Hello,

Our polar robotics group needs a small research rover, and would build about three a year. It is a four-wheeled machine with a frame that changes length under power, a tether winch in front and a heated electronics box. We use it to study push-pull travel in loose sand and dry snow, down to -30 °C, with blowing drift but no immersion.

It should climb 15 degrees and reach 0.3 m/s on the flat. All four wheels must stay down when any one wheel, or two diagonally opposite ones, stands 150 mm higher than the rest. It should turn on a 0.9 m radius, measured at its middle, and clear the ground by 50 mm when standing level. For push-pull travel the axles must move at least 130 mm apart and together, with 250 N at 12 mm/s.

The winch needs 5 m of tether and a 150 N pull, up to 25 degrees to either side. It must hold without power.

The rover carries 2 kg of instruments at the rear, on feet made for 25-series T-slot profile with M5 screws. It must run 1.5 hours at an average of 60 W. Our chargers suit 22.2 V, six-cell lithium packs, and our computer board measures 85 x 56 mm.

Without instruments it may weigh 22 kg, so that two people can lift it. With its axles straight and the frame at full length it must fit a sledge bay of 1.3 x 0.75 m. One red button must stop every drive, and the powered frame must leave finger gaps to ISO 13854.

We hope to stay under 12,000 dollars each, parts and workshop time together.

Regards

---

**Four wheels on twisted ground**

I allow 19 kg for the rover. With 2 kg of instruments it weighs 21 x 9.81 = 206 N, or about 52 N a wheel. On 15 degrees of sand, with rolling resistance taken as 0.15 of the load, it needs 206 x (0.259 + 0.15 x 0.966) = 83 N.

The wheels are 275 mm over the cleats. A 20 W brushed gearmotor with 190:1 gives 0.030 x 190 x 0.6 = 3.4 N m, so four wheels push with 4 x 3.4 / 0.1376 = 99 N. At 24 rpm the rover does 0.35 m/s. Brushed motors from a catalogue suit the price better than brushless joint drives.

Skid steering would be simplest. With a friction of 0.6 and the frame out at 846 mm, turning on the spot needs 0.6 x 206 x 0.423 = 52 N m. The wheels, 250 mm from the middle, give 25 N m. One steered axle at 30 degrees turns on 0.846 / tan 30 = 1.47 m, which is too wide. So both axles yaw by 30 degrees, which gives 0.73 m. They need no steering motors: a speed difference between two wheels turns an axle with 2 x 24.9 N x 0.25 m = 12.4 N m. An absolute encoder over each kingpin reports the angle.

A wheel 150 mm high on a 500 mm track tilts its axle 17.5 degrees, and two diagonal ones twist the rover by 35. One joint with 20 degrees each way is not enough, so both axles also roll. Two free roll joints would let the frame flop over. I therefore fit two opposed extension springs at the rear, each drawn from 75 to 90 mm: 50 + 14 x 15 = 260 N. Together they give about 25 N m/rad, an estimate to be tested. At 35 degrees of twist the front joint takes 20 and the springs 15, about 6.5 N m. That shifts 13 N between the rear wheels, and both stay loaded.

Each axle is two 25 mm T-slot beams, which also take the instruments. A milled roll block rocks between them on two shoulder screws in bronze bushes. It turns on a stainless kingpin in two 6804 bearings. Ledges on the block meet the beams at full roll, and two 8 mm hardened pins stop the yaw.

**A frame that walks**

The wheels alone could stretch a free frame, but two of them push with only 50 N against the 250 N asked. I use a NEMA 23 stepper on a Tr12x3 screw: 0.45 N m x 2π / 0.003 m x 0.33 = 311 N, and 15 mm/s at 300 rpm. At that efficiency the screw does not run back, and the motor has a power-off brake as well. Two 608 bearings take the thrust.

The stroke is 150 mm. Two 12 mm rods, 60 mm apart, guide it. The whole box and rear frame, about 5 kg, at mid-span would bend them with 49 N x 0.846 / 4 = 10.4 N m. Pulling with 300 N on dug-in wheels, which touch the ground 93 mm below the rods, adds 28 N m. Together that is 113 MPa in the pair, which hardened shafts bear easily. Nylon sleeves on the rods keep 25 mm open at both ends of the stroke. The push tube covers the screw and passes a felt wiper, so I need no bellows.

The spine is 38.1 mm square tube, hung 97 mm below the roll axes. This puts the slide motor low. The lowest rigid piece, the yoke that ties the rods, stands about 60 mm above level ground.

**A tether that tries to steer**

Because the front axle yaws freely, an off-centre tether steers it. A motor in line with the drum reaches 72 + 147 = 219 mm from the drum's middle, while the wheels begin at 175 mm. The drum would sit at least 44 mm aside. With the rope at the end of its layer, 150 N x 0.092 m = 13.8 N m, more than the wheels can correct at rated torque, and a pull from 25 degrees aside asks still more. So the drum lies in the middle, and the motor lies above it with a 1:1 toothed belt. The worst straight pull is then 150 x 0.048 = 7.2 N m.

The 47.6 mm drum takes 40 turns of 2.4 mm rope in one layer: 40 x π x 50 mm = 6.3 m. The 30 W motor gives 0.042 x 190 x 0.6 x 0.95 = 4.5 N m, or 180 N on the rope. Its brake of 0.1 N m needs to hold only 150 x 0.025 / 190 = 0.02 N m. A flanged bearing in the plate takes the belt's pull off the gearhead.

A small stepper on a Tr6x2 screw lays the rope: 0.13 x 2π / 0.002 x 0.35 = 143 N. At 25 degrees aside the rope asks 150 x sin 25 = 63 N, plus perhaps 40 N of friction.

**Keeping the pack warm**

The box is 6 mm plywood under 8 mm of foam and gold foil cloth. Aluminium would need more insulation against the cold, and a moulded shell would need a tool for three boxes a year. Laser-cut tenons locate the panels while the glue sets. The lower ends slope to let the wheels swing past. The battery lies on foam with a 12 W heating mat, and acetal spacers part the box from its metal pedestal.

The pack is 22.2 V, 5 Ah. One control board carries the motor bridges, stepper drivers and relays. The stop button removes motor power, closes both brakes and shorts the wheel motors, while the logic keeps running.

**Twelve wheels a year**

A moulded tyre makes no sense for twelve wheels. I build cages: two laser-cut rings, two dished spoke stars and eighteen folded channels, riveted. Each channel gives two cleats, and 18 mm gaps let sand fall through. The channels are 1.21 mm thick, stiff enough to tumble, so their edges come out blunt.

The other metal pieces follow the same thinking. The winch's side plates are cut by laser and their seats reamed. Shafts and spacers are turned. Joint blocks are milled from 6061, and their outlines keep cutter radii in the inner corners. Tubes and beams are sawn. Motors, bearings, screws, pulleys and rods are bought.

Cold matters at the wheel bearings. From the shop to -30 °C an aluminium seat closes on a 28 mm steel ring by 28 x 50 x 0.000011 = 0.015 mm. I leave 0.02 mm of play and hold the rings with a shoulder and a circlip.

**Cables, building and opening**

Cables to the front axle, slide motor and brake leave over the box's front rim, through split grommets, and hang in loops for slide, yaw and roll. Those to the rear axle and limit switches leave through the floor. Different kinds of load have different plugs.

The spine and slide go together first, then the kingpins and axles. The shoulder screws line up the pillow blocks before these are screwed down. Winch, box and wheels follow. For a new rope the winch is lifted off its brackets, and one side plate slips off sideways. The board tray slides free on keyholes to reach the battery.

**What holds, and what does not**

- Climbing 15 degrees: 99 N against 83 N. Grip in sand is to be tested.
- Speed: met, 0.35 m/s.
- Uneven ground: met, 40 degrees of twist against 35.
- Turning: met, 0.73 m with the frame at full length. The tighter yaw stops that the finger gaps need will widen it towards 0.9 m, so it must be checked again with them.
- Clearance: rigid pieces keep 60 mm, but the slide brake's thin leads loop down to about 22 mm and the motor's to just under 50. Missed until they are tied up.
- Push-pull: met for stroke and speed, 150 mm and 15 mm/s. The screw gives about 300 N, but with the wheels dug in the guide bushes' friction takes part of it, so 250 N at the ground is to be tested.
- Tether: met for length, pull and holding. With the rope at the drum's end and 25 degrees aside, the axle sees 12.3 N m of yaw, nearly all of the wheels' rated 12.4. To be tested.
- Instruments: met, the rear beam takes them directly. Its rear slot has no T-nuts yet, and these go in from the beam's end, inside a wheel. In the box, 2 kg would load the roll springs.
- Running time: 90 Wh of 111 Wh, met in mild air only until the wheel brakes are fitted, whose coils leave 90 / 69 = 1.30 h. At -30 °C the heater takes about 7 W, an estimate. With the same reserve that leaves 90 / 67 = 1.34 h: missed. A 7 Ah pack, about 0.3 kg heavier, gives 126 / (67 + 9) = 1.66 h with the wheel brakes' coils counted; its room under the board tray has to be checked.
- Battery voltage and computer board: met.
- Mass: 19 kg by estimate, to be weighed.
- Sledge bay: met, 1,156 x 654 mm, and still met at 654 + 2 x 15 = 684 mm with the wheels moved out for their brakes.
- Stop button: met on level ground, missed on a slope.
- Finger gaps: met between the slide's own pieces, 25 mm, but missed where the slide brings the box close to a fully steered wheel, and at the rear wheels, which are that close at any stroke. Tighter yaw stops on both axles and, for the front wheels, a shorter inward stroke must open 25 mm at all four, within the 0.9 m turn and 130 mm asked; if they can't, the box must shrink. The roll ledges also close fully on the beams, so hands stay away while the rover is live. Guards on the beams must shut fingers out at every roll angle.
- Price: not costed. Brushed motors, catalogue profile, laser-cut sheet and the absence of moulds serve it.
- Cold and drift: to be tested. The box should keep drift out but is not watertight.

The wheels have no mechanical brakes. With their motors shorted, an untethered rover creeps down a slope. Each wheel motor needs a power-off brake like the winch's, closed by the stop button: one holds 0.1 x 190 = 19 N m, and 15 degrees ask 7.3 N m of all four. The coils take about 9 W, or 0.4 A on top of the stop circuit's 0.6 A, so its 1 A fuse must grow. The motors would then end 63 - 18 = 45 mm from the axle's middle, where the frame swings out to about 53 mm at full roll and yaw, so each drive and its wheel must move 15 mm outward. The rope and its eyelets will wear, as there is no sheave. The blanket passes the wheels by only about 6 mm with every joint at its end, which I want to check on the first rover.

**Loose on a slope, tight at the fingers**

The model that follows still lacks the wheel brakes with their wider track, larger pack, wider wheel gap, ledge guards and tied-up leads. All five hold up its release: brakes, gap and guards protect people, the brakes' coils need the larger pack, and loose leads catch in sand as well as in snow.

design.py (build123d, millimetres) builds the pieces and their assembly, and ends with product, the parts list, where each made piece names the folder of its shop programs. Its other words: bodies: what moves as one, the first standing still; joins: how the copies of a body hold; joints: a tree, each at 0 in the pose drawn; flexible: thin and springy; stops: copies that meet at the end of a range; couples: gears, screws, belts and cables; rolls: how it runs on the floor; springs: their two ends; cables: drawn only; order: each copy with the way it comes from, and how far; show: about six seconds of the product at work; along: threaded on before the wire is fixed; slings: cloth or cord fast to two bodies; yearly: how many are made in a year; spec: the ratings, loads, sizes and flows of such a product; drives: what moves each axis; tools: tool points with their payload. Part 1 of 4:

FILE: design.py
"""Polar rover prototype: four driven cage wheels on two axles that yaw and roll freely, a telescoping frame, a tether winch and a blanketed electronics box."""
import math
from collections import defaultdict

from build123d import *


# ---------------------------------------------------------------- Pose
WHEELBASE = 830
LEAN = 9
STEER = 25  # the front axle about its kingpin
LID_OPEN = 10
WHEEL_TURN = {1: 275, -1: 255}

# ---------------------------------------------------------------- Fasteners
PITCH = {2.5: 0.45, 3: 0.5, 4: 0.7, 5: 0.8, 6: 1, 8: 1.25}
CLEAR = {2.5: 2.7, 3: 3.4, 4: 4.5, 5: 5.5, 6: 6.6}
RIVET_D, RIVET_HOLE = 3.2, 3.3
LEAD = 0.5  # lead-in chamfer of seats and shaft ends
# Ball bearings are sealed, with cold grease; screws in tapped metal get medium thread lock
JOURNAL_PRESS, SEAT_PRESS, ROD_PRESS, BUSH_PRESS, RUBBER_PRESS, FELT_PRESS = 0.01, 0.01, 0.03, 0.04, 0.6, 1.2  # on the diameter
SLIP, REGISTER_PLAY = 0.02, 0.05  # on the diameter

# ---------------------------------------------------------------- Wheel (z outward from its middle)
TRACK, WHEEL_W = 500, 150
RIM_R, RIM_IN, RIM_T, RIVET_R = 124, 112, 2.28, 118
GROUSERS, GROUSER_W, GROUSER_H, GROUSER_T, GROUSER_BEND = 18, 25, 13, 1.21, 1.3  # stiff enough to be tumbled, which breaks the edges of the cleats
TAB_W, TAB_L, TAB_RELIEF, TAB_SLIT = 13, 11.5, 4, 1.3  # beside the slits the web runs on over the whole rim ring
RIM_FACE = WHEEL_W / 2 - GROUSER_T - RIM_T
AXLE_Z = math.hypot(RIM_R + GROUSER_H, GROUSER_W / 2)
HUB_D, HUB_L, HUB_FLANGE_D, HUB_FLANGE_T, HUB_PCD = 24, 22, 50, 6, 36
SPOKES, SPOKE_W, SPOKE_T, SPOKE_BEND, SPOKE_ROOT, SPOKE_DISH, SPOKE_TIP, STAR_R = 6, 25, 1.9, 5, 34, 42, 123, 31
STAR_BORE, SPOKE_HOLE = HUB_D + 0.3, 3.6
SPOKE_LOW, SPOKE_HIGH = (HUB_FLANGE_T + SPOKE_T) / 2, RIM_FACE - SPOKE_T / 2
SPOKE_KNEE = SPOKE_ROOT + (SPOKE_HIGH - SPOKE_LOW) / math.tan(math.radians(SPOKE_DISH))
SPOKE_LINE = [(0, SPOKE_LOW), (SPOKE_ROOT, SPOKE_LOW), (SPOKE_KNEE, SPOKE_HIGH), (SPOKE_TIP, SPOKE_HIGH)]
KEY_W, KEY_L, KEY_SEAT, KEYWAY, KEY_PRESS = 4, 14, 3.5, 7.8, 0.02  # DIN 6885 A 4 x 4 on a 12 shaft, seat P9

# ---------------------------------------------------------------- Axle (x along it, z up from the wheel axis)
BEAM, BEAM_L, BEAM_Y, BEAM_LOW, BEAM_PORT = 25, 430, 35.5, 13, 4.2
BEAM_TOP = BEAM_LOW + BEAM
BEAM_LIP = 2.2
BEAM_SLOT = [(3.25, 0), (3.25, BEAM_LIP), (7.1, BEAM_LIP), (7.1, 3.8), (2.9, 8)]  # 25-series T-slot: half width, depth

# ---------------------------------------------------------------- Wheel drive (z outward from the axle's middle, y up)
GEARHEAD_D, GEARHEAD_L, MOTOR_D, MOTOR_L, ENCODER_L = 32, 60, 30, 39, 12
GEAR_PCD, GEAR_PILOT, GEAR_SHAFT, GEAR_SHAFT_L, GEAR_THREAD = 26, 16, 8, 24, 5.5  # 32 mm planetary head
GEAR_JOURNAL = GEAR_SHAFT - SLIP  # 8 f7: nothing is pressed onto a gearhead's shaft
GEAR_KEY, GEAR_KEY_AT, GEAR_KEY_SINK, GEAR_KEY_RISE = 3, 15.5, 1.8, 1.4  # DIN 6885 A 3 x 3: width, middle, depth in shaft and hub
MOTOR_FACE, MOTOR_PLATE_T, REGISTER_D, REGISTER_L = 174, 6, 33, 2
HOUSING_AT = MOTOR_FACE + MOTOR_PLATE_T
HOUSING_W, HOUSING_H, HOUSING_L, WING_W, WING_T, WING_L = 45, 44, 58, 96, 9, 35
LUG_W, LUG_HOLE = 16, 30  # for a centring spring's eye bolt
MOTOR_PLATE = [(WING_W / 2, -26, 3), (WING_W / 2, 10, 1), (HOUSING_W / 2, 10, 4), (HOUSING_W / 2, HOUSING_H / 2, 3), (LUG_W / 2, HOUSING_H / 2, 4), (LUG_W / 2, BEAM_TOP, 6)]
HOUSING_PLAN = [(WING_W / 2, 0, 1), (WING_W / 2, WING_L, 3), (HOUSING_W / 2, WING_L, 8.5), (HOUSING_W / 2, HOUSING_L, 3)]
PLATE_SCREWS = 33  # square
WING_SCREWS = (9, 26)
WHEEL_BEARING, WHEEL_BEARINGS_AT = (12, 28, 8), (21, 45)  # 6001, from the housing's face
WHEEL_SEAT = WHEEL_BEARINGS_AT[1] + WHEEL_BEARING[2]
WHEEL_CLIP, WHEEL_CLIP_AT = (29.4, 1.2), 19.55  # DIN 472 28: groove, thickness
SLEEVE_D, SEAL_D, FELT_T, LABYRINTH_D = 16.8, 24, 3, 18
SHAFT_AT, SHAFT_HEAD_D, SHAFT_HEAD_L, SHAFT_L, SHAFT_SOCKET = HOUSING_AT + 3.5, 20, 16, 77, 15
SHAFT_SHOULDER, SHAFT_JOURNAL = HOUSING_AT + WHEEL_BEARINGS_AT[0] - SHAFT_AT, HOUSING_AT + WHEEL_SEAT - SHAFT_AT
SHAFT_SLOT, SHAFT_KEY = SHAFT_SOCKET - 1, TRACK / 2 - 1 - SHAFT_AT
WHEEL_SPACER = (12.1, SLEEVE_D, WHEEL_BEARINGS_AT[1] - WHEEL_BEARINGS_AT[0] - WHEEL_BEARING[2])
SEAL_SLEEVE = (12.1, SLEEVE_D, (TRACK - HUB_L) / 2 - HOUSING_AT - WHEEL_SEAT)

# ---------------------------------------------------------------- Roll and yaw joint (from where the two axes cross)
ROLL_Z, ROLL_RANGE, YAW_RANGE = 52, 20, 30
PILLOW_L, PILLOW_W, PILLOW_FOOT, PILLOW_BODY, PILLOW_SCREWS = 56, 14, 6, 21, 40
PILLOW_H = ROLL_Z - BEAM_TOP
PILLOW = [(PILLOW_L / 2, 0, 0), (PILLOW_L / 2, PILLOW_FOOT, 1), (PILLOW_BODY / 2, PILLOW_FOOT, 4), (PILLOW_BODY / 2, PILLOW_H + PILLOW_BODY / 2, 8)]
ROLL_BUSH = (10.03, 14, PILLOW_W, 18, 1.5)  # bore, seat, length, flange, flange thickness
TRUNNION_L, TRUNNION_SEAT, TRUNNION_THREAD = 20, 4, 13  # ISO 7379
BLOCK_W, BLOCK_NECK, BLOCK_LOW, BLOCK_TOP, BLOCK_BORE = 40, 43, -60, 12, 28
BLOCK_CORNERS = (5, 1)  # neck, head
BLOCK_L = 2 * (BEAM_Y - PILLOW_W / 2 - ROLL_BUSH[4] - 0.2)
LEDGE = -(PILLOW_H - BLOCK_W / 2 * math.sin(math.radians(ROLL_RANGE))) / math.cos(math.radians(ROLL_RANGE))  # meets the beams at full roll
YAW_BEARING, YAW_BEARINGS_AT = (20, 32, 7), (-57, -27)  # 6804
YAW_SEAT = YAW_BEARINGS_AT[1] + YAW_BEARING[2]
YAW_CLIP, YAW_CLIP_WALL = (33.7, 1.2), 3.25  # groove of DIN 472 32; the ring has no lugs, so it clears the kingpin's shoulder
YAW_SPACER = (28, 31.9, YAW_BEARINGS_AT[1] - YAW_BEARINGS_AT[0] - YAW_BEARING[2])
KING_FOOT, KING_FLANGE_D, KING_FLANGE_T = -69, 50, 7
KING_PILOT, KING_SCREWS, KING_SHOULDER, KING_THREAD_END, KING_STEM, KING_TOP, KING_HOLLOW = 16, 26, 23.5, -7.5, 9, 10.5, 42
KING_SPACER, KING_COLLAR = (20.1, KING_SHOULDER, YAW_SPACER[2]), (12.2, KING_SHOULDER, 5)
STOP_PIN, STOP_PIN_L, STOP_PIN_SEAT = 8, 28, 13  # either pin alone stops both wheels' peak pull, 22 N m
STOP_PIN_Y = (BLOCK_NECK + STOP_PIN) / 2 / math.cos(math.radians(YAW_RANGE))
SENSOR_SCREWS = [(14.5, 14.5), (-14.5, -14.5)]
# Two opposed springs between the rear beams keep the frame upright with 25 N m/rad; the front axle stays free, so all wheels keep their load
SPRING_WIRE, SPRING_D, SPRING_FREE, SPRING_FITTED, SPRING_RATE, SPRING_TENSION = 3.2, 20, 75, 90, 14, 50  # lengths inside the hooks, N/mm, N at the free length
ANCHOR_Z, ANCHOR_L, ANCHOR_THREAD, ANCHOR_EYE = -15.5, 8, 7, (4.4, 10, 4)  # eye: bore, outside, thickness
EYE_BOLT_L, EYE_BOLT_EYE = 80, (5, 12, 6)  # DIN 444 M5

# ---------------------------------------------------------------- Frame (y from the front kingpin, z from the slide's axis)
SPINE_Z = -97
DECK = KING_FOOT - SPINE_Z
SPINE, SPINE_WALL, SPIGOT, SPIGOT_L, SPIGOT_R, SPIGOT_SCREW = 38.1, 2, 33.8, 25, 2.5, 12
END_W, END_L, END_HOLLOW, TAIL_R = 44, 40, 23, 12
NEMA23, NEMA23_HOLES, NEMA23_PILOT, STEPPER_FACE, STEPPER_L = 56.4, 47.14, 38.1, -58, 80
STEPPER_SHAFT_L, STEPPER_FLAT = 21, 3.5
BRAKE_D, BRAKE_FOOT, BRAKE_L, BRAKE_PLATE_T = 56, 4, 30, 4
HEAD_FLANGE = 13
HEAD_PLAN = [(DECK, STEPPER_FACE, 1), (DECK, STEPPER_FACE + HEAD_FLANGE, 0), (END_W / 2, -33, 8.5), (END_W / 2, END_L, 0)]
COUPLING_AT, COUPLING_L, COUPLING_SCREWS, COUPLING_ROOM, ACCESS_D = -50, 26, (6, 20), 25, 6
THRUST_BEARING, THRUST_AT, THRUST_LIP, THRUST_CLIP = (8, 22, 7), 43, 18, (23, 1)  # two 608, DIN 472 22
SCREW_FROM, SCREW_TO, NUT_AT, NUT_L, NUT_THREAD = -36, 247, 202, 10, 14  # Tr12x3
SLIDE_IN, SLIDE_OUT = 134, 16
FINGER_GAP = 25  # ISO 13854: sleeves on the rods keep it open at both ends of the stroke
ROD_D, ROD_X, ROD_L, ROD_SEAT = 12, 30, 350, 18
ROD_BLOCK_AT, EAR_L, EAR_W, WIPER_D = 230, 25, 84, 30
ROD_BLOCK = [(EAR_W / 2, -28, 5), (EAR_W / 2, 8, 8), (SPINE / 2 + 2, SPINE / 2, 3)]
SLIDE_BUSH = (12.05, 14, 15, 20, 1)
CARRIAGE_AT, CARRIAGE_L, CARRIAGE_WEB, CARRIAGE_SLOT = ROD_BLOCK_AT + EAR_L + FINGER_GAP + SLIDE_IN + SLIDE_BUSH[4], 130, 28, (74, 18)
CARRIAGE_PLAN = [(EAR_W / 2, 0, 2), (EAR_W / 2, EAR_L, 2), (CARRIAGE_WEB / 2, EAR_L, 8.5), (CARRIAGE_WEB / 2, CARRIAGE_L - EAR_L, 8.5), (EAR_W / 2, CARRIAGE_L - EAR_L, 2), (EAR_W / 2, CARRIAGE_L, 2)]
PUSH_D, PUSH_WALL, PUSH_SEAT, PUSH_BORE, PUSH_SCREW, PUSH_SINK = 22.225, 3.175, 20, 22.5, 10, (10, 1.5)
PUSH_L = CARRIAGE_AT + PUSH_SEAT - NUT_AT - NUT_L
FRONT_SPINE_L, REAR_SPINE_L = ROD_BLOCK_AT - END_L, WHEELBASE - END_L - CARRIAGE_AT - CARRIAGE_L
YOKE, YOKE_T = [(EAR_W / 2, -33, 5), (EAR_W / 2, 10, 8), (21, 10, 4), (21, -23, 2)], 4.76
SWITCH, SWITCH_L, SWITCH_HOLES = 8, 23, (12.5, 19.5)
TARGET_D, TARGET_T, TARGET_STUD, SWITCH_BACK = 8, 1, 6, 0.8  # a switch trips 2 from its steel target, 1 or more ahead of the stop
SWITCH_Z = -(SPINE + SWITCH) / 2
SLIDE_SWITCHES = [(SWITCH_BACK, 1), (CARRIAGE_L - SWITCH_BACK, -1)]  # face, and the way the body lies behind it
PEDESTAL_SCREWS = [(x, y) for y in (EAR_L / 2, CARRIAGE_L - EAR_L / 2) for x in (-20, 20)]
PEDESTAL_THREAD = 11

# ---------------------------------------------------------------- Winch (y, z of the front axle)
WINCH_IN, WINCH_T = 66, 6.35
WINCH_OUT, WINCH_TOP = WINCH_IN + WINCH_T, 190
WINCH_PLATE = [(-47, BEAM_TOP, 1), (47, BEAM_TOP, 2), (47, 88, 8), (22, 150, 8), (22, WINCH_TOP, 8), (-46, WINCH_TOP, 3), (-46, 151, 3), (-66, 131, 3), (-94, 131, 4), (-94, 60, 3)]
DRUM_Z, WINCH_MOTOR_Z, WINCH_MOTOR_L, IDLER_AT = 110, 172, 57, (-34, 141)
WINCH_MOTOR_END, WINCH_BRAKE_D, WINCH_BRAKE_L = -GEARHEAD_L - WINCH_MOTOR_L - ENCODER_L, 20, 18  # the brake lies behind the bridge
BRIDGE_H, BRIDGE_T, BRIDGE_Y, BRIDGE_SCREWS = 25.4, 12.7, -39.5, 15
BRIDGE_Z = WINCH_TOP - BRIDGE_H / 2
DOWEL_D, DOWEL_L, DOWEL_SEAT = 4, 12, 7
DRUM_D, DRUM_WALL, DRUM_L, DRUM_FLANGE_D, DRUM_FLANGE_T = 47.625, 3.175, 120, 78, 3
DRUM_SPIGOT_D, DRUM_SPIGOT_L, DRUM_HOLLOW, DRUM_SCREWS = 42, 12, 25, 3
DRUM_BEARING = (10, 22, 6, 25, 1.5)  # F6900
PULLEY_BEARING = (8, 16, 5, 18, 1)  # F688 in the gearhead's pilot bore; it takes the belt's pull
ROPE_D, ROPE_TURNS = 2.4, 40
ROPE_ANCHOR, ROPE_HOLE, ROPE_STOP = 43, 3, 6  # its inner end passes through the barrel to a swaged stop
ROPE_BALL, ROPE_EYE, ROPE_EYE_AT = 10, (6.5, 13, 3), 30  # its outer end: a stop ball and an eye for the anchor
PULLEY_TEETH, PULLEY_D, PULLEY_FLANGE_D, PULLEY_W, PULLEY_AT = 32, 49.8, 56, 19, 74.5  # HTD 5M
TAPER, TAPER_SCREW = (17, 20), (5, 10)  # the ends of the taper bush; diameter and length of its two screws
BELT_W, BELT_T = 15, 1.7
IDLER_D, IDLER_BEARING, IDLER_SEAT, IDLER_LIP, IDLER_SPACER, IDLER_SLOT = 28, (5, 16, 5), 15.5, 13, (5.2, 8.4, 4.5), 10
IDLER_WASHER = (5.3, 10, 1)  # one on each face of the plate bridges the slot, and one lies under the nut
WIND_Y, WIND_Z, WIND_ROD, WIND_ROD_D, WIND_AT = -71, 88, 25, 5, -52
NEMA17, NEMA17_L, NEMA17_HOLES, NEMA17_PILOT, NEMA17_THREAD = 42, 28, 31, 22, 4.5
WIND_T, WIND_FRONT, WIND_BACK, WIND_LOW, WIND_HIGH = 10, -19, 13, -33, 45
WIND_BUSH, WIND_BUSH_PRESS = (5.15, 7, WIND_T, 11, 5), 0.08  # free sizes: pressed in, the polymer still grips in frost and runs free on its rod
WIND_BEARING = (4, 16, 5, 18, 1)  # F634: its journal lies under the root of the screw's thread
WIND_RECESS, WIND_END_PLAY = 18.5, 0.5  # its flange is sunk in the drive plate's inner face, shut in by the screw's shoulder
WIND_SCREW_D, WIND_ROD_L, WIND_ROD_SEAT, WIND_ROD_DRILL, WIND_ROD_VENT = 6, 143, 4.8, WIND_ROD_D - 0.2, 3  # the rods stop on a step in the stepper plate and slip into the drive plate
WIND_ROD_FLOAT = 0.3  # the lower rod locates the drive plate; the upper one has this room in it
WIND_NUT_D, WIND_NUT_SCREW, WIND_EYES, WIND_STOP = 9, 8, (-12, 13), 10
EYE_D, EYE_L, EYE_FLANGE, EYE_BELL, EYE_BELL_ANGLE = 7, 8, (8, 1.5), 15, 30  # the rope bends over the bell's radius, not over an edge
GUSSET, GUSSET_W, GUSSET_T, GUSSET_UP, GUSSET_OUT = 46, 22, 5, 13, 22
HOME_SWITCH, MOTOR_NOTCH = (-91, 124), 32

# ---------------------------------------------------------------- Box (from the middle of its underside)
BOX_Y, BOX_Z = 482, -12  # the wheels clear it with slide, yaw and roll all at their ends
BOX_W, BOX_H, BOX_KNEE, PLY = 286, 260, 97, 6
BOX_L, BOX_FLOOR = 200, 90
BOX_IN = BOX_W - 2 * PLY
SLOPE = math.degrees(math.atan2(BOX_KNEE, (BOX_L - BOX_FLOOR) / 2))
SLOPE_L = BOX_KNEE / math.sin(math.radians(SLOPE))
WALL_H = BOX_H - BOX_KNEE
TENON, WALL_TENONS = 36, (40, 115)
CABLE_NOTCHES, NOTCH, NOTCH_R = (-40, 0, 20, 65, 105), (12, 9), 3  # let the lid shut over the cables
NOTCH_CABLES, SINGLE_NOTCH = {5: 2, 3: -3}, 2  # where a cable of each diameter lies in its grommet; the notch with one cable
PANEL_CUT, PANEL_CUT_AT = (13, 19.2), (122, 41)  # rocker cut-out; the wall is too thick for clips, so switch and socket are bonded in
PAD_T, QUILT_T, QUILT_MARGIN = 8, 0.5, 14  # the margin lies under the rim
QUILT_PITCH, QUILT_DIP, QUILT_VEE = 44, 3.5, 120  # the seams: spacing along an edge, depth, angle
BLANKET, BLANKET_EDGE = PAD_T + QUILT_T, PAD_T + QUILT_T - QUILT_DIP
ZIP_L, ZIP_H, ZIP_T, ZIP_PITCH = 270, 4.5, 1.5, 3
HINGE_R, HINGE_W, HINGE_LEAF, HINGE_T, HINGE_Y, HINGE_RIVET, HINGE_RIVETS = 3, 40, 24, 1.5, 73, 19, 26
HINGE_X, HINGE_Z = BOX_IN / 2 - HINGE_R, BOX_H - HINGE_R
HINGE_ROW = [y + s * HINGE_RIVETS / 2 for y in (-HINGE_Y, HINGE_Y) for s in (-1, 1)]
LID_END, LID_EAVES = HINGE_X - HINGE_R, BLANKET + 2
LID_TAB = (15, 70)  # the finger's grip under the blanket
HINGE_SEAL = (2 * HINGE_Y - HINGE_W, 10, PAD_T)  # shuts the slot between the hinges from below
FLAP_T, FLAP_BEND, FLAP_FOOT = 1, 5, (BOX_W / 2 + BLANKET, BOX_H - 2 * QUILT_MARGIN)
FLAP_ON_LID = [Vector(x, HINGE_R + PLY + BLANKET + FLAP_T / 2).rotate(Axis.Z, -LID_OPEN) + (HINGE_X, HINGE_Z) - FLAP_FOOT for x in (2, -16)]
FLAP_LINE = [(FLAP_T / 2, 0), (FLAP_T / 2, 28), (15, 40), (12, 61), (-10, 65)] + [(p.X, p.Y) for p in FLAP_ON_LID]
CATCH_RIVETS = (-HINGE_RIVETS / 2, HINGE_RIVETS / 2)
STOP_AT, STOP_HOLE, STOP_BEZEL = (100, -30), 22.3, 29  # IEC 60947 22 mm panel hole
RADIO, RADIO_Z, RADIO_SCREWS, RADIO_LEAD = (50, 30, 92), 156, (-30, 30), (10, 18)  # a USB-A plug passes the window under its foot
FLOOR_BOLTS = [(x, y) for y in (-35, 35) for x in (-48, 48)]
FLOOR_GROMMETS, GROMMET_HOLE = [(76, 0), (110, 0)], 20
AXLE_CABLES, SWITCH_CABLES = [(3, 2.5, 5), (-3, 2.5, 5), (0, -3.5, 3)], [(3, -3, 3), (-3, -3, 3)]  # x, y and diameter in those grommets
BATTERY, STRAP_W, STRAP_T, STRAP_SLOT = (155, 50, 48), 20, 1.5, 4.5
MAT, HEATER_T = (BOX_IN - 2, 84, 6), 1.5  # foam on the floor, and the heater between it and the battery
BATTERY_Z = PLY + MAT[2] + HEATER_T
BATTERY_TOP = BATTERY_Z + BATTERY[2]
BATTERY_X = -50  # outweighs radio, hinges and stop button, so the frame hangs upright from its roll axes
STRAPS = [(BATTERY_X + x, 0) for x in (-40, 40)]
INSULATOR, POST_D, POST_L = (5.5, 16, 8), 12.7, 100
PEDESTAL_T, PEDESTAL_BEND, PEDESTAL_W, PEDESTAL_WING, PEDESTAL_L = 3.04, 3.2, 66, 120, 137
PEDESTAL_H = BOX_Z - INSULATOR[2] - SPINE_Z - SPINE / 2
PEDESTAL_LINE = [(0, PEDESTAL_T / 2), (PEDESTAL_W / 2, PEDESTAL_T / 2), (PEDESTAL_W / 2, PEDESTAL_H - PEDESTAL_T / 2), (PEDESTAL_WING / 2, PEDESTAL_H - PEDESTAL_T / 2)]
PEDESTAL_BOLTS = [(x, y + BOX_Y - CARRIAGE_AT) for x, y in FLOOR_BOLTS]
TRAY, TRAY_T = [(60, -92, 6), (60, -34, 6), (112, -34, 6), (112, 92, 6)], 1.52
KEYHOLE_D, KEYHOLE_SLIDE = 11, 10  # the rear screws are set just to touch: with the front two out, the tray slides free with its boards and bares the battery
STANDOFF_L, STANDOFF_D = 10, 4.2
BOARD, BOARD_AT = (220, 120, 1.6), (0, 30)
BOARD_HOLES = [(x, y) for y in (-55, 55) for x in (-105, -35, 35, 105)] + [(-105, 0), (105, 0)]
BOARD_Z = PLY + POST_L + STANDOFF_L
COMPUTER_AT, COMPUTER_HOLES = (0, -61), [(x, y) for y in (-24.5, 24.5) for x in (-39, 19)]  # Raspberry Pi pattern
# The keyed sockets on the control board, by their middles
SOCKETS = {
    "rear left": (-88, 51), "front left": (-54, 51), "winch": (-17, 51), "front right": (17, 51), "rear right": (54, 51),
    "battery": (88, 51), "main switch": (97, 17), "stop": (99, -14), "computer": (90, -52), "heater": (73, -52), "winch brake": (-92, -14),
    "wind motor": (-88, -52), "slide motor": (-52, -52), "brake": (-23, -52), "wind home": (-11, -52),
    "front yaw": (11, -52), "rear yaw": (23, -52), "slide in": (47, -52), "slide out": (59, -52),
}
PLUG, CLIP_EYE, FUSE_HOLDER = (16, 24, 8), 14, (24, 28, 12)
STEPPER_PLUG_W, BRAKE_PLUG_W = 13, 10  # four and two poles, where a wheel's plug has six
PLUG_X, LEAD_Z = 84, 6  # the wheel motors' plugs and leads lie outside the room that the frame sweeps
TIE_BASE, TIE_EYE, SIDE_TIES, SIDE_TIE_Z = (19, 19, 4), (8.6, 5.2), (32, 12, -22), 85

# ================================================================ Modelling aids
X, Y, Z = Vector(1, 0, 0), Vector(0, 1, 0), Vector(0, 0, 1)
UP, DOWN = (Align.CENTER, Align.CENTER, Align.MIN), (Align.CENTER, Align.CENTER, Align.MAX)


def at(x, y, z, way=Z, side=None):
    """A place whose z points along way, and whose x along side."""
    way = Vector(way)
    return Plane((x, y, z), x_dir=side or (X if abs(way.X) < 1e-6 else Z.cross(way)), z_dir=way).location


def both_sides(half):
    """An outline from its right half."""
    return half + [(-p[0], *p[1:]) for p in reversed(half) if p[0]]


def square(pitch):
    return [(x * pitch / 2, y * pitch / 2) for x, y in ((1, 1), (-1, 1), (-1, -1), (1, -1))]


def ring_of(count, diameter, start=0):
    turns = [math.radians(start + 360 * k / count) for k in range(count)]
    return [(diameter / 2 * math.cos(a), diameter / 2 * math.sin(a)) for a in turns]


def outline(corners, plane=Plane.XY):
    """A sketch through corners (x, y) or (x, y, radius)."""
    with BuildSketch(plane) as sketch:
        Polygon(*[c[:2] for c in corners], align=None)
        for x, y, radius in (c for c in corners if len(c) > 2 and c[2]):
            fillet(sketch.vertices().sort_by_distance((x, y, 0))[0], radius)
    return sketch.sketch


def section(profile):
    """The half section (radius, z) of a round piece."""
    return outline(profile, Plane.XZ)


def folded(line, thickness, radius):
    """The edge of a sheet bent along a middle line (x, z)."""
    with BuildSketch(Plane.XZ) as sketch:
        with BuildLine():
            FilletPolyline(*line, radius=radius + thickness / 2)
        trace(line_width=thickness)
    return sketch.sketch


def bore(diameter, depth, lead=0):
    """A hole down from each current place."""
    Cylinder(diameter / 2, depth, align=DOWN, mode=Mode.SUBTRACT)
    if lead:
        Cone(diameter / 2, diameter / 2 + lead, lead, align=DOWN, mode=Mode.SUBTRACT)


def drilled_for(size, depth):
    """How deep the tap drill goes for a blind thread."""
    return depth + 2 * PITCH[size]


def tapped(size, depth):
    bore(size, depth)
    bore(size - PITCH[size], drilled_for(size, depth))


def keyseat(floor, z, width):
    """A seat along z for a key, open toward +x."""
    with BuildSketch(Plane.YZ.offset(floor), mode=Mode.PRIVATE) as seat:
        with Locations((0, z)):
            SlotOverall(KEY_L + 0.2, width - KEY_PRESS, rotation=90)
    extrude(seat.sketch, width, mode=Mode.SUBTRACT)


def shaft(*steps):
    """The outer profile of a stepped shaft from (diameter, from, to), with a lead-in on each free edge."""
    profile = []
    for k, (d, z0, z1) in enumerate(steps):
        before, after = steps[k - 1][0] if k else 0, steps[k + 1][0] if k + 1 < len(steps) else 0
        profile += [(d / 2 - LEAD, z0), (d / 2, z0 + LEAD)] if d > before + 2 * LEAD else [(d / 2, z0)]
        profile += [(d / 2, z1 - LEAD), (d / 2 - LEAD, z1)] if d > after + 2 * LEAD else [(d / 2, z1)]
    return profile


def solid_section(profile):
    return section([(0, profile[0][1]), *profile, (0, profile[-1][1])])


# ================================================================ Wheel
def rim_blank():
    """A ring with a flat for each grouser, relieved under the bend of its tab."""
    with BuildSketch() as blank:
        Circle(math.hypot(RIM_R, GROUSER_W / 2))
        Circle(RIM_IN, mode=Mode.SUBTRACT)
        with PolarLocations(RIM_R, GROUSERS):
            Rectangle(5, 2 * GROUSER_W, align=(Align.MIN, Align.CENTER), mode=Mode.SUBTRACT)
            Rectangle(2 * GROUSER_BEND + 0.2, TAB_W + 0.6, mode=Mode.SUBTRACT)
        with PolarLocations(RIVET_R, GROUSERS):
            Circle(RIVET_HOLE / 2, mode=Mode.SUBTRACT)
    return blank.sketch


def make_rim_ring():
    with BuildPart() as ring:
        extrude(rim_blank(), RIM_T)
    return ring.part


def make_grouser():
    """A channel whose legs are the cleats; a tab at each end hooks over a rim ring."""
    mid, leg, end = GROUSER_T / 2, (GROUSER_W - GROUSER_T) / 2, (WHEEL_W - GROUSER_T) / 2
    channel = Rot(Z=90) * folded([(-leg, GROUSER_H), (-leg, mid), (leg, mid), (leg, GROUSER_H)], GROUSER_T, GROUSER_BEND)
    with BuildPart() as grouser:
        extrude(channel, WHEEL_W / 2, both=True)
        with GridLocations(WHEEL_W, 0, 2, 1):
            Box(2 * TAB_RELIEF, TAB_W + 2 * TAB_SLIT, 2 * TAB_RELIEF, mode=Mode.SUBTRACT)
        extrude(folded([(-end, -TAB_L), (-end, mid), (end, mid), (end, -TAB_L)], GROUSER_T, GROUSER_BEND), TAB_W / 2, both=True)
        with Locations(at(WHEEL_W / 2, 0, RIVET_R - RIM_R, X)):
            bore(RIVET_HOLE, WHEEL_W)
    return grouser.part


def make_spoke_star():
    """Six flat spokes in one dished sheet."""
    spoke = extrude(folded(SPOKE_LINE, SPOKE_T, SPOKE_BEND), SPOKE_W / 2, both=True)
    with BuildPart() as star:
        with BuildSketch(Plane.XY.offset(HUB_FLANGE_T / 2)):
            RegularPolygon(STAR_R, SPOKES, major_radius=False, rotation=180 / SPOKES)
        extrude(amount=SPOKE_T)
        with PolarLocations(0, SPOKES):
            add(spoke)
        Hole(STAR_BORE / 2)
        with PolarLocations(HUB_PCD / 2, SPOKES):
            Hole(CLEAR[4] / 2)
        with PolarLocations(RIVET_R, SPOKES):
            Hole(SPOKE_HOLE / 2)
    return star.part


HUB = shaft((HUB_D, -HUB_L / 2, -HUB_FLANGE_T / 2), (HUB_FLANGE_D, -HUB_FLANGE_T / 2, HUB_FLANGE_T / 2), (HUB_D, HUB_FLANGE_T / 2, HUB_L / 2))


def make_hub():
    with BuildPart() as hub:
        revolve(solid_section(HUB))
        with Locations(at(0, 0, HUB_L / 2), at(0, 0, -HUB_L / 2, -Z)):
            bore(WHEEL_BEARING[0], HUB_L / 2, LEAD)
        Box(KEYWAY, KEY_W, HUB_L, align=(Align.MIN, Align.CENTER, Align.CENTER), mode=Mode.SUBTRACT)
        with PolarLocations(HUB_PCD / 2, SPOKES):
            Hole(CLEAR[4] / 2)
    return hub.part


# ================================================================ Wheel drive and axle
WHEEL_SHAFT = shaft((SHAFT_HEAD_D, 0, SHAFT_HEAD_L), (SLEEVE_D, SHAFT_HEAD_L, SHAFT_SHOULDER),
                    (WHEEL_BEARING[0] + JOURNAL_PRESS, SHAFT_SHOULDER, SHAFT_JOURNAL), (WHEEL_BEARING[0] - SLIP, SHAFT_JOURNAL + 2, SHAFT_L))


def make_wheel_shaft():
    """Carries the wheel in its own bearings; the gearhead's keyed shaft floats in its slotted head."""
    with BuildPart() as part:
        revolve(solid_section(WHEEL_SHAFT))
        with Locations(at(0, 0, 0, -Z)):
            bore(GEAR_SHAFT + 0.1, SHAFT_SOCKET, LEAD)
        with Locations(at(0, 0, SHAFT_L)):
            tapped(5, 12)
        with BuildSketch(Plane.YZ):
            SlotOverall(2 * SHAFT_SLOT, GEAR_KEY + SLIP, rotation=90)
        extrude(amount=SHAFT_HEAD_D, mode=Mode.SUBTRACT)
        keyseat(KEY_SEAT, SHAFT_KEY, KEY_W)
    return part.part


def sleeve(inside, outside, length):
    with BuildPart() as part:
        Cylinder(outside / 2, length, align=UP)
        Hole(inside / 2)
        chamfer(part.edges().filter_by(GeomType.CIRCLE), 0.3)
    return part.part


def make_wheel_spacer():
    return sleeve(*WHEEL_SPACER)


def make_seal_sleeve():
    return sleeve(*SEAL_SLEEVE)


def flat_ring(inside, outside, thickness):
    with BuildPart() as part:
        Cylinder(outside / 2, thickness, align=UP)
        Hole(inside / 2)
    return part.part


def make_felt_seal():
    return flat_ring(SLEEVE_D - FELT_PRESS, SEAL_D - 0.1, FELT_T)


def make_drive_housing():
    """Hangs between and under the beams; register, bearing seat and seal seat are one bore."""
    with BuildPart() as housing:
        extrude(outline(both_sides(HOUSING_PLAN), Plane.XZ), HOUSING_H / 2, both=True)
        with BuildSketch():
            Rectangle(2 * WING_W, 2 * HOUSING_H)
            Rectangle(HOUSING_W, HOUSING_H, mode=Mode.SUBTRACT)
            with Locations((0, BEAM_LOW - WING_T / 2)):
                Rectangle(WING_W, WING_T, mode=Mode.SUBTRACT)
        extrude(amount=HOUSING_L, mode=Mode.SUBTRACT)
        with Locations(at(0, 0, 0, -Z)):
            bore(REGISTER_D, 6, LEAD)
            bore(SEAL_D, WHEEL_SEAT + FELT_T + 0.3)
            bore(LABYRINTH_D, HOUSING_L)
        with Locations(at(0, 0, 6, -Z)):
            bore(WHEEL_BEARING[1] + SLIP, WHEEL_SEAT - 6, LEAD)  # 60 K of cold take up this play
        with Locations(at(0, 0, WHEEL_CLIP_AT, -Z)):
            bore(WHEEL_CLIP[0], WHEEL_CLIP[1] + 0.1)
        with Locations([at(x, y, 0, -Z) for x, y in square(PLATE_SCREWS)]):
            tapped(4, 8)
        with Locations([at(x, BEAM_LOW, z, Y) for x in (-BEAM_Y, BEAM_Y) for z in WING_SCREWS]):
            bore(CLEAR[5], WING_T)
    return housing.part


def make_motor_plate():
    with BuildPart() as plate:
        extrude(outline(both_sides(MOTOR_PLATE)), MOTOR_PLATE_T)
        Cylinder((REGISTER_D - REGISTER_PLAY) / 2, MOTOR_PLATE_T + REGISTER_L, align=UP)
        chamfer(plate.edges().sort_by(Axis.Z)[-1], 0.3)
        with Locations(at(0, 0, 0, -Z)):
            bore(GEAR_PILOT, MOTOR_PLATE_T + REGISTER_L, LEAD)
        with Locations(ring_of(4, GEAR_PCD, 45)):
            Hole(CLEAR[3] / 2)
        with Locations(square(PLATE_SCREWS)):
            Hole(CLEAR[4] / 2)
        with Locations((0, LUG_HOLE)):
            Hole(CLEAR[5] / 2)
    return plate.part


def beam_profile():
    slot = [(BEAM / 2 - 1, BEAM / 2)] + [(w, BEAM / 2 - depth) for w, depth in BEAM_SLOT]
    side, profile = both_sides(slot), []
    for _ in range(4):
        profile, side = profile + side, [(-b, a) for a, b in side]
    return profile


def make_axle_beam():
    with BuildPart() as beam:
        extrude(outline(beam_profile(), Plane.YZ), BEAM_L / 2, both=True)
        with Locations(at(BEAM_L / 2, 0, 0, X)):
            bore(BEAM_PORT, BEAM_L)
    return beam.part


# ================================================================ Roll and yaw joint
def make_pillow_block():
    with BuildPart() as block:
        extrude(outline(both_sides(PILLOW), Plane.XZ), PILLOW_W / 2, both=True)
        with Locations([at(0, s * PILLOW_W / 2, PILLOW_H, Y * s) for s in (-1, 1)]):
            bore(ROLL_BUSH[1], PILLOW_W / 2, LEAD)
        with GridLocations(PILLOW_SCREWS, 0, 2, 1):
            Hole(CLEAR[5] / 2)
    return block.part


ANCHOR_SEATS = [at(s * BLOCK_W / 2, 0, ANCHOR_Z, X * s) for s in (1, -1)]


def make_roll_block():
    """Rocks between the pillow blocks and holds the yaw bearings."""
    with BuildPart() as block:
        with BuildSketch(Plane.XY.offset(BLOCK_TOP)):
            RectangleRounded(BLOCK_W, BLOCK_L, BLOCK_CORNERS[1])
        extrude(amount=LEDGE - BLOCK_TOP)
        with BuildSketch(Plane.XY.offset(LEDGE)):
            RectangleRounded(BLOCK_W, BLOCK_NECK, BLOCK_CORNERS[0])
        extrude(amount=BLOCK_LOW - LEDGE)
        Hole(BLOCK_BORE / 2)
        with Locations(at(0, 0, BLOCK_LOW, -Z)):
            bore(YAW_BEARING[1] - SEAT_PRESS, YAW_SEAT - BLOCK_LOW, LEAD)
        with Locations(at(0, 0, YAW_BEARINGS_AT[0])):
            bore(YAW_CLIP[0], YAW_CLIP[1] + 0.1)
        with Locations([at(0, s * BLOCK_L / 2, 0, Y * s) for s in (-1, 1)]):
            bore(10, TRUNNION_SEAT, LEAD)
            bore(8, BLOCK_L / 2)
        with Locations([at(x, y, BLOCK_TOP) for x, y in SENSOR_SCREWS]):
            tapped(3, 7)
        with Locations(ANCHOR_SEATS):
            bore(5, BLOCK_W / 2)
    return block.part


def make_yaw_spacer():
    return sleeve(*YAW_SPACER)


def make_kingpin_spacer():
    return sleeve(*KING_SPACER)


def make_kingpin_collar():
    return sleeve(*KING_COLLAR)


KINGPIN = shaft((KING_PILOT - 0.04, KING_FOOT - 3, KING_FOOT), (KING_FLANGE_D, KING_FOOT, KING_FOOT + KING_FLANGE_T), (KING_SHOULDER, KING_FOOT + KING_FLANGE_T, YAW_BEARINGS_AT[0]),
                (YAW_BEARING[0] - SLIP / 2, YAW_BEARINGS_AT[0], YAW_SEAT - 0.5), (12, YAW_SEAT - 0.5, KING_THREAD_END), (KING_STEM, KING_THREAD_END, KING_TOP))
KING_RELIEF = (10.4, YAW_SEAT - 0.5, 2)  # diameter, from, width


def make_kingpin():
    with BuildPart() as pin:
        revolve(solid_section(KINGPIN))
        with BuildSketch(Plane.XY.offset(KING_RELIEF[1])):
            Circle(7)
            Circle(KING_RELIEF[0] / 2, mode=Mode.SUBTRACT)
        extrude(amount=KING_RELIEF[2], mode=Mode.SUBTRACT)
        with Locations(at(0, 0, KING_FOOT - 3, -Z)):
            bore(12, KING_HOLLOW)
        with Locations(at(0, 0, KING_TOP)):
            bore(6.1, 3)
        with Locations([at(x, y, KING_FOOT + KING_FLANGE_T) for x, y in square(KING_SCREWS)]):
            bore(CLEAR[4], KING_FLANGE_T, 2.25)
    return pin.part


# ================================================================ Frame
def spigot(face, way):
    """The square plug that enters a spine tube, from y = face along way."""
    with BuildPart(mode=Mode.PRIVATE) as plug:
        with BuildSketch(Plane(at(0, face, 0, Y * way))):
            RectangleRounded(SPIGOT, SPIGOT, SPIGOT_R)
        extrude(amount=SPIGOT_L)
        chamfer(plug.faces().sort_by(Axis.Y)[-1 if way > 0 else 0].edges(), 1)
    return plug.part


def spigot_screws(face, way, across=SPIGOT):
    return [at(x, face + way * SPIGOT_SCREW, s * across / 2, Z * s) for s in (1, -1) for x in (-SPIGOT_SCREW, SPIGOT_SCREW)]


def kingpin_seat():
    """Pilot, screws and the two yaw stop pins in the deck of an end block."""
    with Locations(at(0, 0, DECK)):
        bore(KING_PILOT, 3.5, LEAD)
        with Locations(square(KING_SCREWS)):
            tapped(4, 10.5)
        with GridLocations(0, 2 * STOP_PIN_Y, 1, 2):
            bore(STOP_PIN - ROD_PRESS, STOP_PIN_SEAT, LEAD)
            bore(STOP_PIN - 0.2, STOP_PIN_SEAT + 0.6)


def make_head_block():
    """Front end of the spine: kingpin on top, slide motor in front, thrust bearings behind."""
    with BuildPart() as block:
        extrude(outline(both_sides(HEAD_PLAN)), DECK, both=True)
        with Locations((0, STEPPER_FACE + HEAD_FLANGE, -SPINE / 2)):
            Box(3 * DECK, 4 * END_L, DECK, align=(Align.CENTER, Align.MIN, Align.MAX), mode=Mode.SUBTRACT)
        add(spigot(END_L, 1))
        kingpin_seat()
        with Locations(at(0, STEPPER_FACE, 0, -Y)):
            bore(NEMA23_PILOT, 2, LEAD)
            bore(COUPLING_ROOM, END_L - 8 - STEPPER_FACE)
            with Locations(square(NEMA23_HOLES)):
                tapped(4, 7.5)
        with Locations(at(0, END_L + SPIGOT_L, 0, Y)):
            bore(THRUST_BEARING[1] - SEAT_PRESS, END_L + SPIGOT_L - THRUST_AT, LEAD)
            bore(THRUST_LIP, SPIGOT_L + 8)
        with Locations(at(0, THRUST_AT + 2 * THRUST_BEARING[2], 0, -Y)):
            bore(THRUST_CLIP[0], THRUST_CLIP[1] + 0.1)
        with Locations(at(0, COUPLING_AT + COUPLING_SCREWS[1], -SPINE / 2, -Z)):
            bore(ACCESS_D, SPINE / 2)
        with Locations(spigot_screws(END_L, 1)):
            tapped(4, 7.2)
    return block.part


def make_tail_block():
    with BuildPart() as block:
        with Locations((0, 0, DECK)):
            Box(END_W, 2 * END_L, DECK + SPINE / 2, align=DOWN)
        fillet(block.edges().filter_by(Axis.Z).group_by(Axis.Y)[-1], TAIL_R)
        add(spigot(-END_L, -1))
        kingpin_seat()
        with Locations(at(0, -END_L - SPIGOT_L, 0, -Y)):
            bore(END_HOLLOW, SPIGOT_L + 2 * END_L - TAIL_R)
        with Locations(spigot_screws(-END_L, -1)):
            tapped(4, 7.2)
    return block.part


def spine_holes(length):
    return spigot_screws(0, 1, SPINE) + spigot_screws(length, -1, SPINE)


def spine_tube(length):
    with BuildPart() as tube:
        with BuildSketch(Plane.XZ):
            RectangleRounded(SPINE, SPINE, SPINE_WALL)
            Rectangle(SPINE - 2 * SPINE_WALL, SPINE - 2 * SPINE_WALL, mode=Mode.SUBTRACT)
        extrude(amount=-length)
        with Locations(spine_holes(length)):
            bore(CLEAR[4], SPINE_WALL)
    return tube.part


def make_front_spine():
    return spine_tube(FRONT_SPINE_L)


def make_rear_spine():
    return spine_tube(REAR_SPINE_L)


STALK_SEAT, YOKE_STALK = at(ROD_X, EAR_L, SWITCH_Z, Y), (-ROD_X, SWITCH_Z)


def make_rod_block():
    """Ends the front spine; roots the guide rods and wipes the push tube."""
    with BuildPart() as block:
        extrude(outline(both_sides(ROD_BLOCK), Plane.XZ), EAR_L, dir=Y)
        add(spigot(0, -1))
        with Locations(at(0, EAR_L, 0, Y)):
            bore(END_HOLLOW, EAR_L + SPIGOT_L)
            bore(WIPER_D, FELT_T + 0.3)
            with GridLocations(2 * ROD_X, 0, 2, 1):
                bore(ROD_D, ROD_SEAT, LEAD)
                bore(CLEAR[6], EAR_L)
        with Locations(STALK_SEAT):
            tapped(3, TARGET_STUD + 1)
        with Locations(spigot_screws(0, -1)):
            tapped(4, 7.2)
    return block.part


SLIDE_SWITCH_SCREWS = [(ROD_X, face + way * y) for face, way in SLIDE_SWITCHES for y in SWITCH_HOLES]


def make_slide_carriage():
    """Front end of the rear half: runs on the rods and carries the box."""
    with BuildPart() as carriage:
        extrude(outline(both_sides(CARRIAGE_PLAN)), SPINE / 2, both=True)
        add(spigot(CARRIAGE_L, 1))
        with BuildSketch():
            with Locations((0, CARRIAGE_L / 2)):
                SlotOverall(*CARRIAGE_SLOT, rotation=90)
        extrude(amount=SPINE, both=True, mode=Mode.SUBTRACT)
        with Locations(at(0, 0, 0, -Y), at(0, CARRIAGE_L, 0, Y)):
            with GridLocations(2 * ROD_X, 0, 2, 1):
                bore(SLIDE_BUSH[1], CARRIAGE_L / 2, LEAD)
        with Locations(at(0, 0, 0, -Y)):
            bore(PUSH_BORE, PUSH_SEAT, LEAD)
        with Locations(at(0, PUSH_SCREW, -SPINE / 2, -Z)):
            bore(*PUSH_SINK)
            bore(CLEAR[5], SPINE / 2)
            bore(5, SPINE)
        with Locations([at(x, y, SPINE / 2) for x, y in PEDESTAL_SCREWS]):
            tapped(5, PEDESTAL_THREAD)
        with Locations([at(x, y, -SPINE / 2, -Z) for x, y in SLIDE_SWITCH_SCREWS]):
            tapped(3, 7)
        with Locations(spigot_screws(CARRIAGE_L, 1)):
            tapped(4, 7.2)
    return carriage.part


PUSH_HOLE = at(0, PUSH_D / 2, PUSH_L - PUSH_SEAT + PUSH_SCREW, Y)


def make_push_tube():
    """Joins the bronze nut to the carriage, and covers the screw."""
    with BuildPart() as tube:
        Cylinder(PUSH_D / 2, PUSH_L, align=UP)
        Hole(PUSH_D / 2 - PUSH_WALL)
        with Locations(at(0, 0, 0, -Z)):
            bore(18, NUT_THREAD + 2)
            bore(17, NUT_THREAD + 5)
        with Locations(PUSH_HOLE):
            bore(5.2, PUSH_D)
    return tube.part


def make_felt_wiper():
    return flat_ring(PUSH_D - FELT_PRESS, WIPER_D - 0.1, FELT_T)


def make_rod_yoke():
    """Ties the rods' ends and stops the slide."""
    with BuildPart() as yoke:
        extrude(outline(both_sides(YOKE)), YOKE_T)
        with GridLocations(2 * ROD_X, 0, 2, 1):
            Hole(CLEAR[6] / 2)
        with Locations(YOKE_STALK):
            Hole(3 / 2)
    return yoke.part


def make_pedestal():
    hat = [(-x, z) for x, z in PEDESTAL_LINE[:0:-1]] + PEDESTAL_LINE[1:]
    with BuildPart() as pedestal:
        extrude(folded(hat, PEDESTAL_T, PEDESTAL_BEND), PEDESTAL_L, dir=Y)
        with Locations(PEDESTAL_SCREWS + PEDESTAL_BOLTS):
            Hole(CLEAR[5] / 2)
    return pedestal.part


def make_insulator():
    return sleeve(*INSULATOR)


# ================================================================ Winch
WIND_RODS = [(WIND_Y, WIND_Z + s * WIND_ROD) for s in (-1, 1)]
BRIDGE_HOLES = [(BRIDGE_Y, BRIDGE_Z + s * BRIDGE_SCREWS / 2) for s in (-1, 1)]
GUSSET_HOLES = [(s * BEAM_Y, BEAM_TOP + GUSSET_UP) for s in (-1, 1)]
WINCH_MOTOR_HOLES = [(y, WINCH_MOTOR_Z + z) for y, z in ring_of(4, GEAR_PCD, 45)]
WIND_MOTOR_HOLES = [(WIND_Y + y, WIND_Z + z) for y, z in square(NEMA17_HOLES)]
HOME_HOLES = [(HOME_SWITCH[0] + y, HOME_SWITCH[1]) for y in SWITCH_HOLES]
DRIVE_PLATE_SEATS = {(0, DRUM_Z): DRUM_BEARING[1] - SEAT_PRESS, (0, WINCH_MOTOR_Z): PULLEY_BEARING[1] - SEAT_PRESS, (WIND_Y, WIND_Z): WIND_BEARING[1] - SEAT_PRESS,
                     (BRIDGE_Y, BRIDGE_Z): DOWEL_D + SLIP, WIND_RODS[0]: WIND_ROD_D + SLIP, WIND_RODS[1]: WIND_ROD_D + WIND_ROD_FLOAT}
STEPPER_PLATE_SEATS = {(0, DRUM_Z): DRUM_BEARING[1] + SLIP, (WIND_Y, WIND_Z): NEMA17_PILOT, (BRIDGE_Y, BRIDGE_Z): DOWEL_D + SLIP}
WIND_RECESS_MOUTH, WIND_RECESS_FLOOR = at(WIND_Y, WIND_Z, 0, -Z), at(WIND_Y, WIND_Z, WIND_BEARING[4], -Z)


def winch_plate(seats):
    """What both side plates have; each reamed seat has a lead-in on both faces."""
    extrude(outline(WINCH_PLATE), WINCH_T)
    for centre, diameter in seats.items():
        with Locations(at(*centre, WINCH_T), at(*centre, 0, -Z)):
            bore(diameter, WINCH_T, LEAD)
    for places, diameter in ((BRIDGE_HOLES, CLEAR[4]), (GUSSET_HOLES, 5)):
        with Locations(places):
            Hole(diameter / 2)


def make_winch_drive_plate():
    with BuildPart() as plate:
        winch_plate(DRIVE_PLATE_SEATS)
        with Locations(WIND_RECESS_MOUTH):
            bore(WIND_RECESS, WIND_BEARING[4])
        with Locations(WIND_RECESS_FLOOR):
            bore(DRIVE_PLATE_SEATS[WIND_Y, WIND_Z], WINCH_T, LEAD)
        with Locations([at(x, y, WINCH_T) for x, y in WINCH_MOTOR_HOLES]):
            bore(CLEAR[3], WINCH_T, 1.66)
        with BuildSketch():
            with Locations(IDLER_AT):
                SlotOverall(IDLER_SLOT, CLEAR[5])
        extrude(amount=WINCH_T, mode=Mode.SUBTRACT)
    return plate.part

def make_winch_stepper_plate():
    with BuildPart() as plate:
        winch_plate(STEPPER_PLATE_SEATS)
        with Locations([at(*rod, WINCH_T) for rod in WIND_RODS]):
            bore(WIND_ROD_D - ROD_PRESS, WIND_ROD_SEAT, LEAD)
            bore(WIND_ROD_VENT, WINCH_T)
            with Locations((0, 0, -WIND_ROD_SEAT)):
                Cone(0, WIND_ROD_DRILL / 2, 0.3 * WIND_ROD_DRILL, align=DOWN, mode=Mode.SUBTRACT)
        with BuildSketch():
            with Locations((0, WINCH_TOP)):
                SlotCenterToCenter(2 * (WINCH_TOP - WINCH_MOTOR_Z), MOTOR_NOTCH, rotation=90)
        extrude(amount=WINCH_T, mode=Mode.SUBTRACT)
        for places, diameter in ((WIND_MOTOR_HOLES, CLEAR[3]), (HOME_HOLES, 3)):
            with Locations(places):
                Hole(diameter / 2)
    return plate.part


BRIDGE_TAPS = [at(s * WINCH_IN, 0, z - BRIDGE_Z, X * s) for s in (-1, 1) for _, z in BRIDGE_HOLES]
BRIDGE_DOWELS = [at(s * WINCH_IN, 0, 0, X * s) for s in (-1, 1)]


def make_winch_bridge():
    with BuildPart() as bridge:
        Box(2 * WINCH_IN, BRIDGE_T, BRIDGE_H)
        with Locations(BRIDGE_TAPS):
            tapped(4, 11)
        with Locations(BRIDGE_DOWELS):
            bore(DOWEL_D - KEY_PRESS, DOWEL_SEAT, LEAD)
    return bridge.part


def drum_screws(diameter, z):
    return [at(x, y, z, (x, y, 0)) for x, y in ring_of(DRUM_SCREWS, diameter)]


BARREL_HOLES = drum_screws(DRUM_D, (DRUM_L - DRUM_SPIGOT_L) / 2) + drum_screws(DRUM_D, (DRUM_SPIGOT_L - DRUM_L) / 2)
ANCHOR_HOLE = at(-DRUM_D / 2, 0, ROPE_ANCHOR, -X)
DRUM_END_HOLES = drum_screws(DRUM_SPIGOT_D, -DRUM_SPIGOT_L / 2)
JOURNAL_AT = WINCH_IN - DRUM_BEARING[4] - DRUM_L / 2 - 0.15
DRUM_STEPS = [(DRUM_SPIGOT_D - REGISTER_PLAY, -DRUM_SPIGOT_L, 0), (DRUM_FLANGE_D, 0, DRUM_FLANGE_T), (13.5, DRUM_FLANGE_T, JOURNAL_AT)]
DRUM_END = shaft(*DRUM_STEPS, (DRUM_BEARING[0] + JOURNAL_PRESS, JOURNAL_AT, WINCH_OUT - DRUM_L / 2))
DRUM_DRIVE_END = shaft(*DRUM_STEPS, (DRUM_BEARING[0] + JOURNAL_PRESS, JOURNAL_AT, WINCH_OUT - DRUM_L / 2), (DRUM_BEARING[0] - SLIP, PULLEY_AT - DRUM_L / 2, PULLEY_AT + PULLEY_W + 1 - DRUM_L / 2))
DRUM_KEY = (DRUM_BEARING[0] / 2 - GEAR_KEY_SINK, PULLEY_AT + PULLEY_W / 2 + 2 - DRUM_L / 2)  # floor, middle


def make_drum_barrel():
    with BuildPart() as barrel:
        Cylinder(DRUM_D / 2, DRUM_L)
        Hole(DRUM_D / 2 - DRUM_WALL)
        with Locations(at(0, 0, DRUM_L / 2), at(0, 0, -DRUM_L / 2, -Z)):
            bore(DRUM_SPIGOT_D, DRUM_SPIGOT_L + 0.5, LEAD)
        with Locations(BARREL_HOLES):
            bore(CLEAR[4], 2 * DRUM_WALL)
        with Locations(ANCHOR_HOLE):
            bore(ROPE_HOLE, 2 * DRUM_WALL)
    return barrel.part


def drum_end(profile):
    revolve(solid_section(profile))
    with Locations(at(0, 0, -DRUM_SPIGOT_L, -Z)):
        bore(DRUM_HOLLOW, DRUM_SPIGOT_L - 2)
    with Locations(DRUM_END_HOLES):
        bore(4, DRUM_SPIGOT_D / 4)


def make_drum_end():
    with BuildPart() as end:
        drum_end(DRUM_END)
    return end.part


def make_drum_drive_end():
    with BuildPart() as end:
        drum_end(DRUM_DRIVE_END)
        keyseat(*DRUM_KEY, GEAR_KEY)
    return end.part


def make_idler():
    with BuildPart() as idler:
        revolve(solid_section(shaft((IDLER_D, 0, PULLEY_W))))
        with Locations(at(0, 0, PULLEY_W)):
            bore(IDLER_BEARING[1] - SEAT_PRESS, IDLER_SEAT, LEAD)
            bore(IDLER_LIP, PULLEY_W)
    return idler.part


def make_idler_spacer():
    return sleeve(*IDLER_SPACER)


WIND_CARRIAGE = [(WIND_FRONT, WIND_LOW, 3), (WIND_BACK, WIND_LOW, 6), (WIND_BACK, WIND_ROD + 9, 6), (-9, WIND_ROD + 9, 4), (-13, WIND_HIGH, 1), (WIND_FRONT, WIND_HIGH, 1)]
WIND_EYE_HOLES = [at(WIND_FRONT, y, WIND_T / 2, -X) for y in WIND_EYES]


def make_wind_carriage():
    """Lays the rope on the drum; its horn trips the home switch."""
    with BuildPart() as carriage:
        extrude(outline(WIND_CARRIAGE), WIND_T)
        with Locations(at(0, 0, WIND_T)):
            bore(WIND_NUT_D + 0.2, WIND_T)
            with GridLocations(0, 2 * WIND_ROD, 1, 2):
                bore(WIND_BUSH[1], WIND_T, LEAD)
            with GridLocations(2 * WIND_NUT_SCREW, 0, 2, 1):
                bore(3, WIND_T)
        with Locations(WIND_EYE_HOLES):
            bore(EYE_D, WIND_BACK - WIND_FRONT)
    return carriage.part


# ================================================================ Box
def side_profile(top=BOX_H):
    return both_sides([(BOX_FLOOR / 2, 0), (BOX_L / 2, BOX_KNEE), (BOX_L / 2, top)])


def cross_panel(start, end, tenons):
    """A panel between the sides, with tenons through them."""
    with Locations((0, (start + end) / 2)):
        Box(BOX_IN, end - start, PLY, align=UP)
    with Locations([(0, y) for y in tenons]):
        Box(BOX_W, TENON, PLY, align=UP)


def make_box_floor():
    with BuildPart() as floor:
        cross_panel(-BOX_FLOOR / 2, BOX_FLOOR / 2, [0])
        with Locations(FLOOR_BOLTS):
            Hole(CLEAR[5] / 2)
        with Locations(FLOOR_GROMMETS):
            Hole(GROMMET_HOLE / 2)
        with Locations(STRAPS), GridLocations(0, BATTERY[1] + STRAP_SLOT, 1, 2):
            Box(STRAP_W + 2, STRAP_SLOT, 3 * PLY, mode=Mode.SUBTRACT)
    return floor.part


def make_floor_mat():
    """Keeps the battery off the cold floor, and shuts the strap slots."""
    with BuildPart() as mat:
        Box(*MAT, align=UP)
        with BuildSketch():
            with Locations([(x, math.copysign(MAT[1] / 2, y)) for x, y in FLOOR_BOLTS]):
                SlotCenterToCenter(MAT[1] - 2 * FLOOR_BOLTS[-1][1], POST_D + 0.3, rotation=90)
            with Locations(FLOOR_GROMMETS):
                Circle(GROMMET_HOLE / 2 + 2)
            with Locations(STRAPS), GridLocations(0, BATTERY[1] + 2 * STRAP_T - STRAP_SLOT, 1, 2):
                Rectangle(STRAP_W + 0.2, STRAP_SLOT + 0.2)
        extrude(amount=MAT[2], mode=Mode.SUBTRACT)
    return mat.part


def make_hinge_seal():
    with BuildPart() as seal:
        Box(*HINGE_SEAL, align=UP)
    return seal.part


def make_box_slope():
    """Its ends meet floor and end wall; a fillet of glue fills each seam."""
    with BuildPart() as panel:
        cross_panel(PLY * math.sin(math.radians(SLOPE)), SLOPE_L - PLY * math.cos(math.radians(SLOPE)), [SLOPE_L / 2])
    return panel.part


def end_wall():
    cross_panel(0, WALL_H, WALL_TENONS)
    with Locations(PANEL_CUT_AT):
        Box(*PANEL_CUT, 3 * PLY, mode=Mode.SUBTRACT)


def make_box_end():
    with BuildPart() as panel:
        end_wall()
        with BuildSketch():
            with Locations([(x, WALL_H) for x in CABLE_NOTCHES]):
                RectangleRounded(NOTCH[0], 2 * NOTCH[1], NOTCH_R)
        extrude(amount=PLY, mode=Mode.SUBTRACT)
    return panel.part


def make_box_rear_end():
    with BuildPart() as panel:
        end_wall()
    return panel.part


HINGE_HOLES = [(y, HINGE_Z - HINGE_RIVET) for y in HINGE_ROW]
CATCH_HOLES = [(y, HINGE_Z - HINGE_RIVET) for y in CATCH_RIVETS]
RADIO_HOLES = [(0, RADIO_Z + z) for z in RADIO_SCREWS]
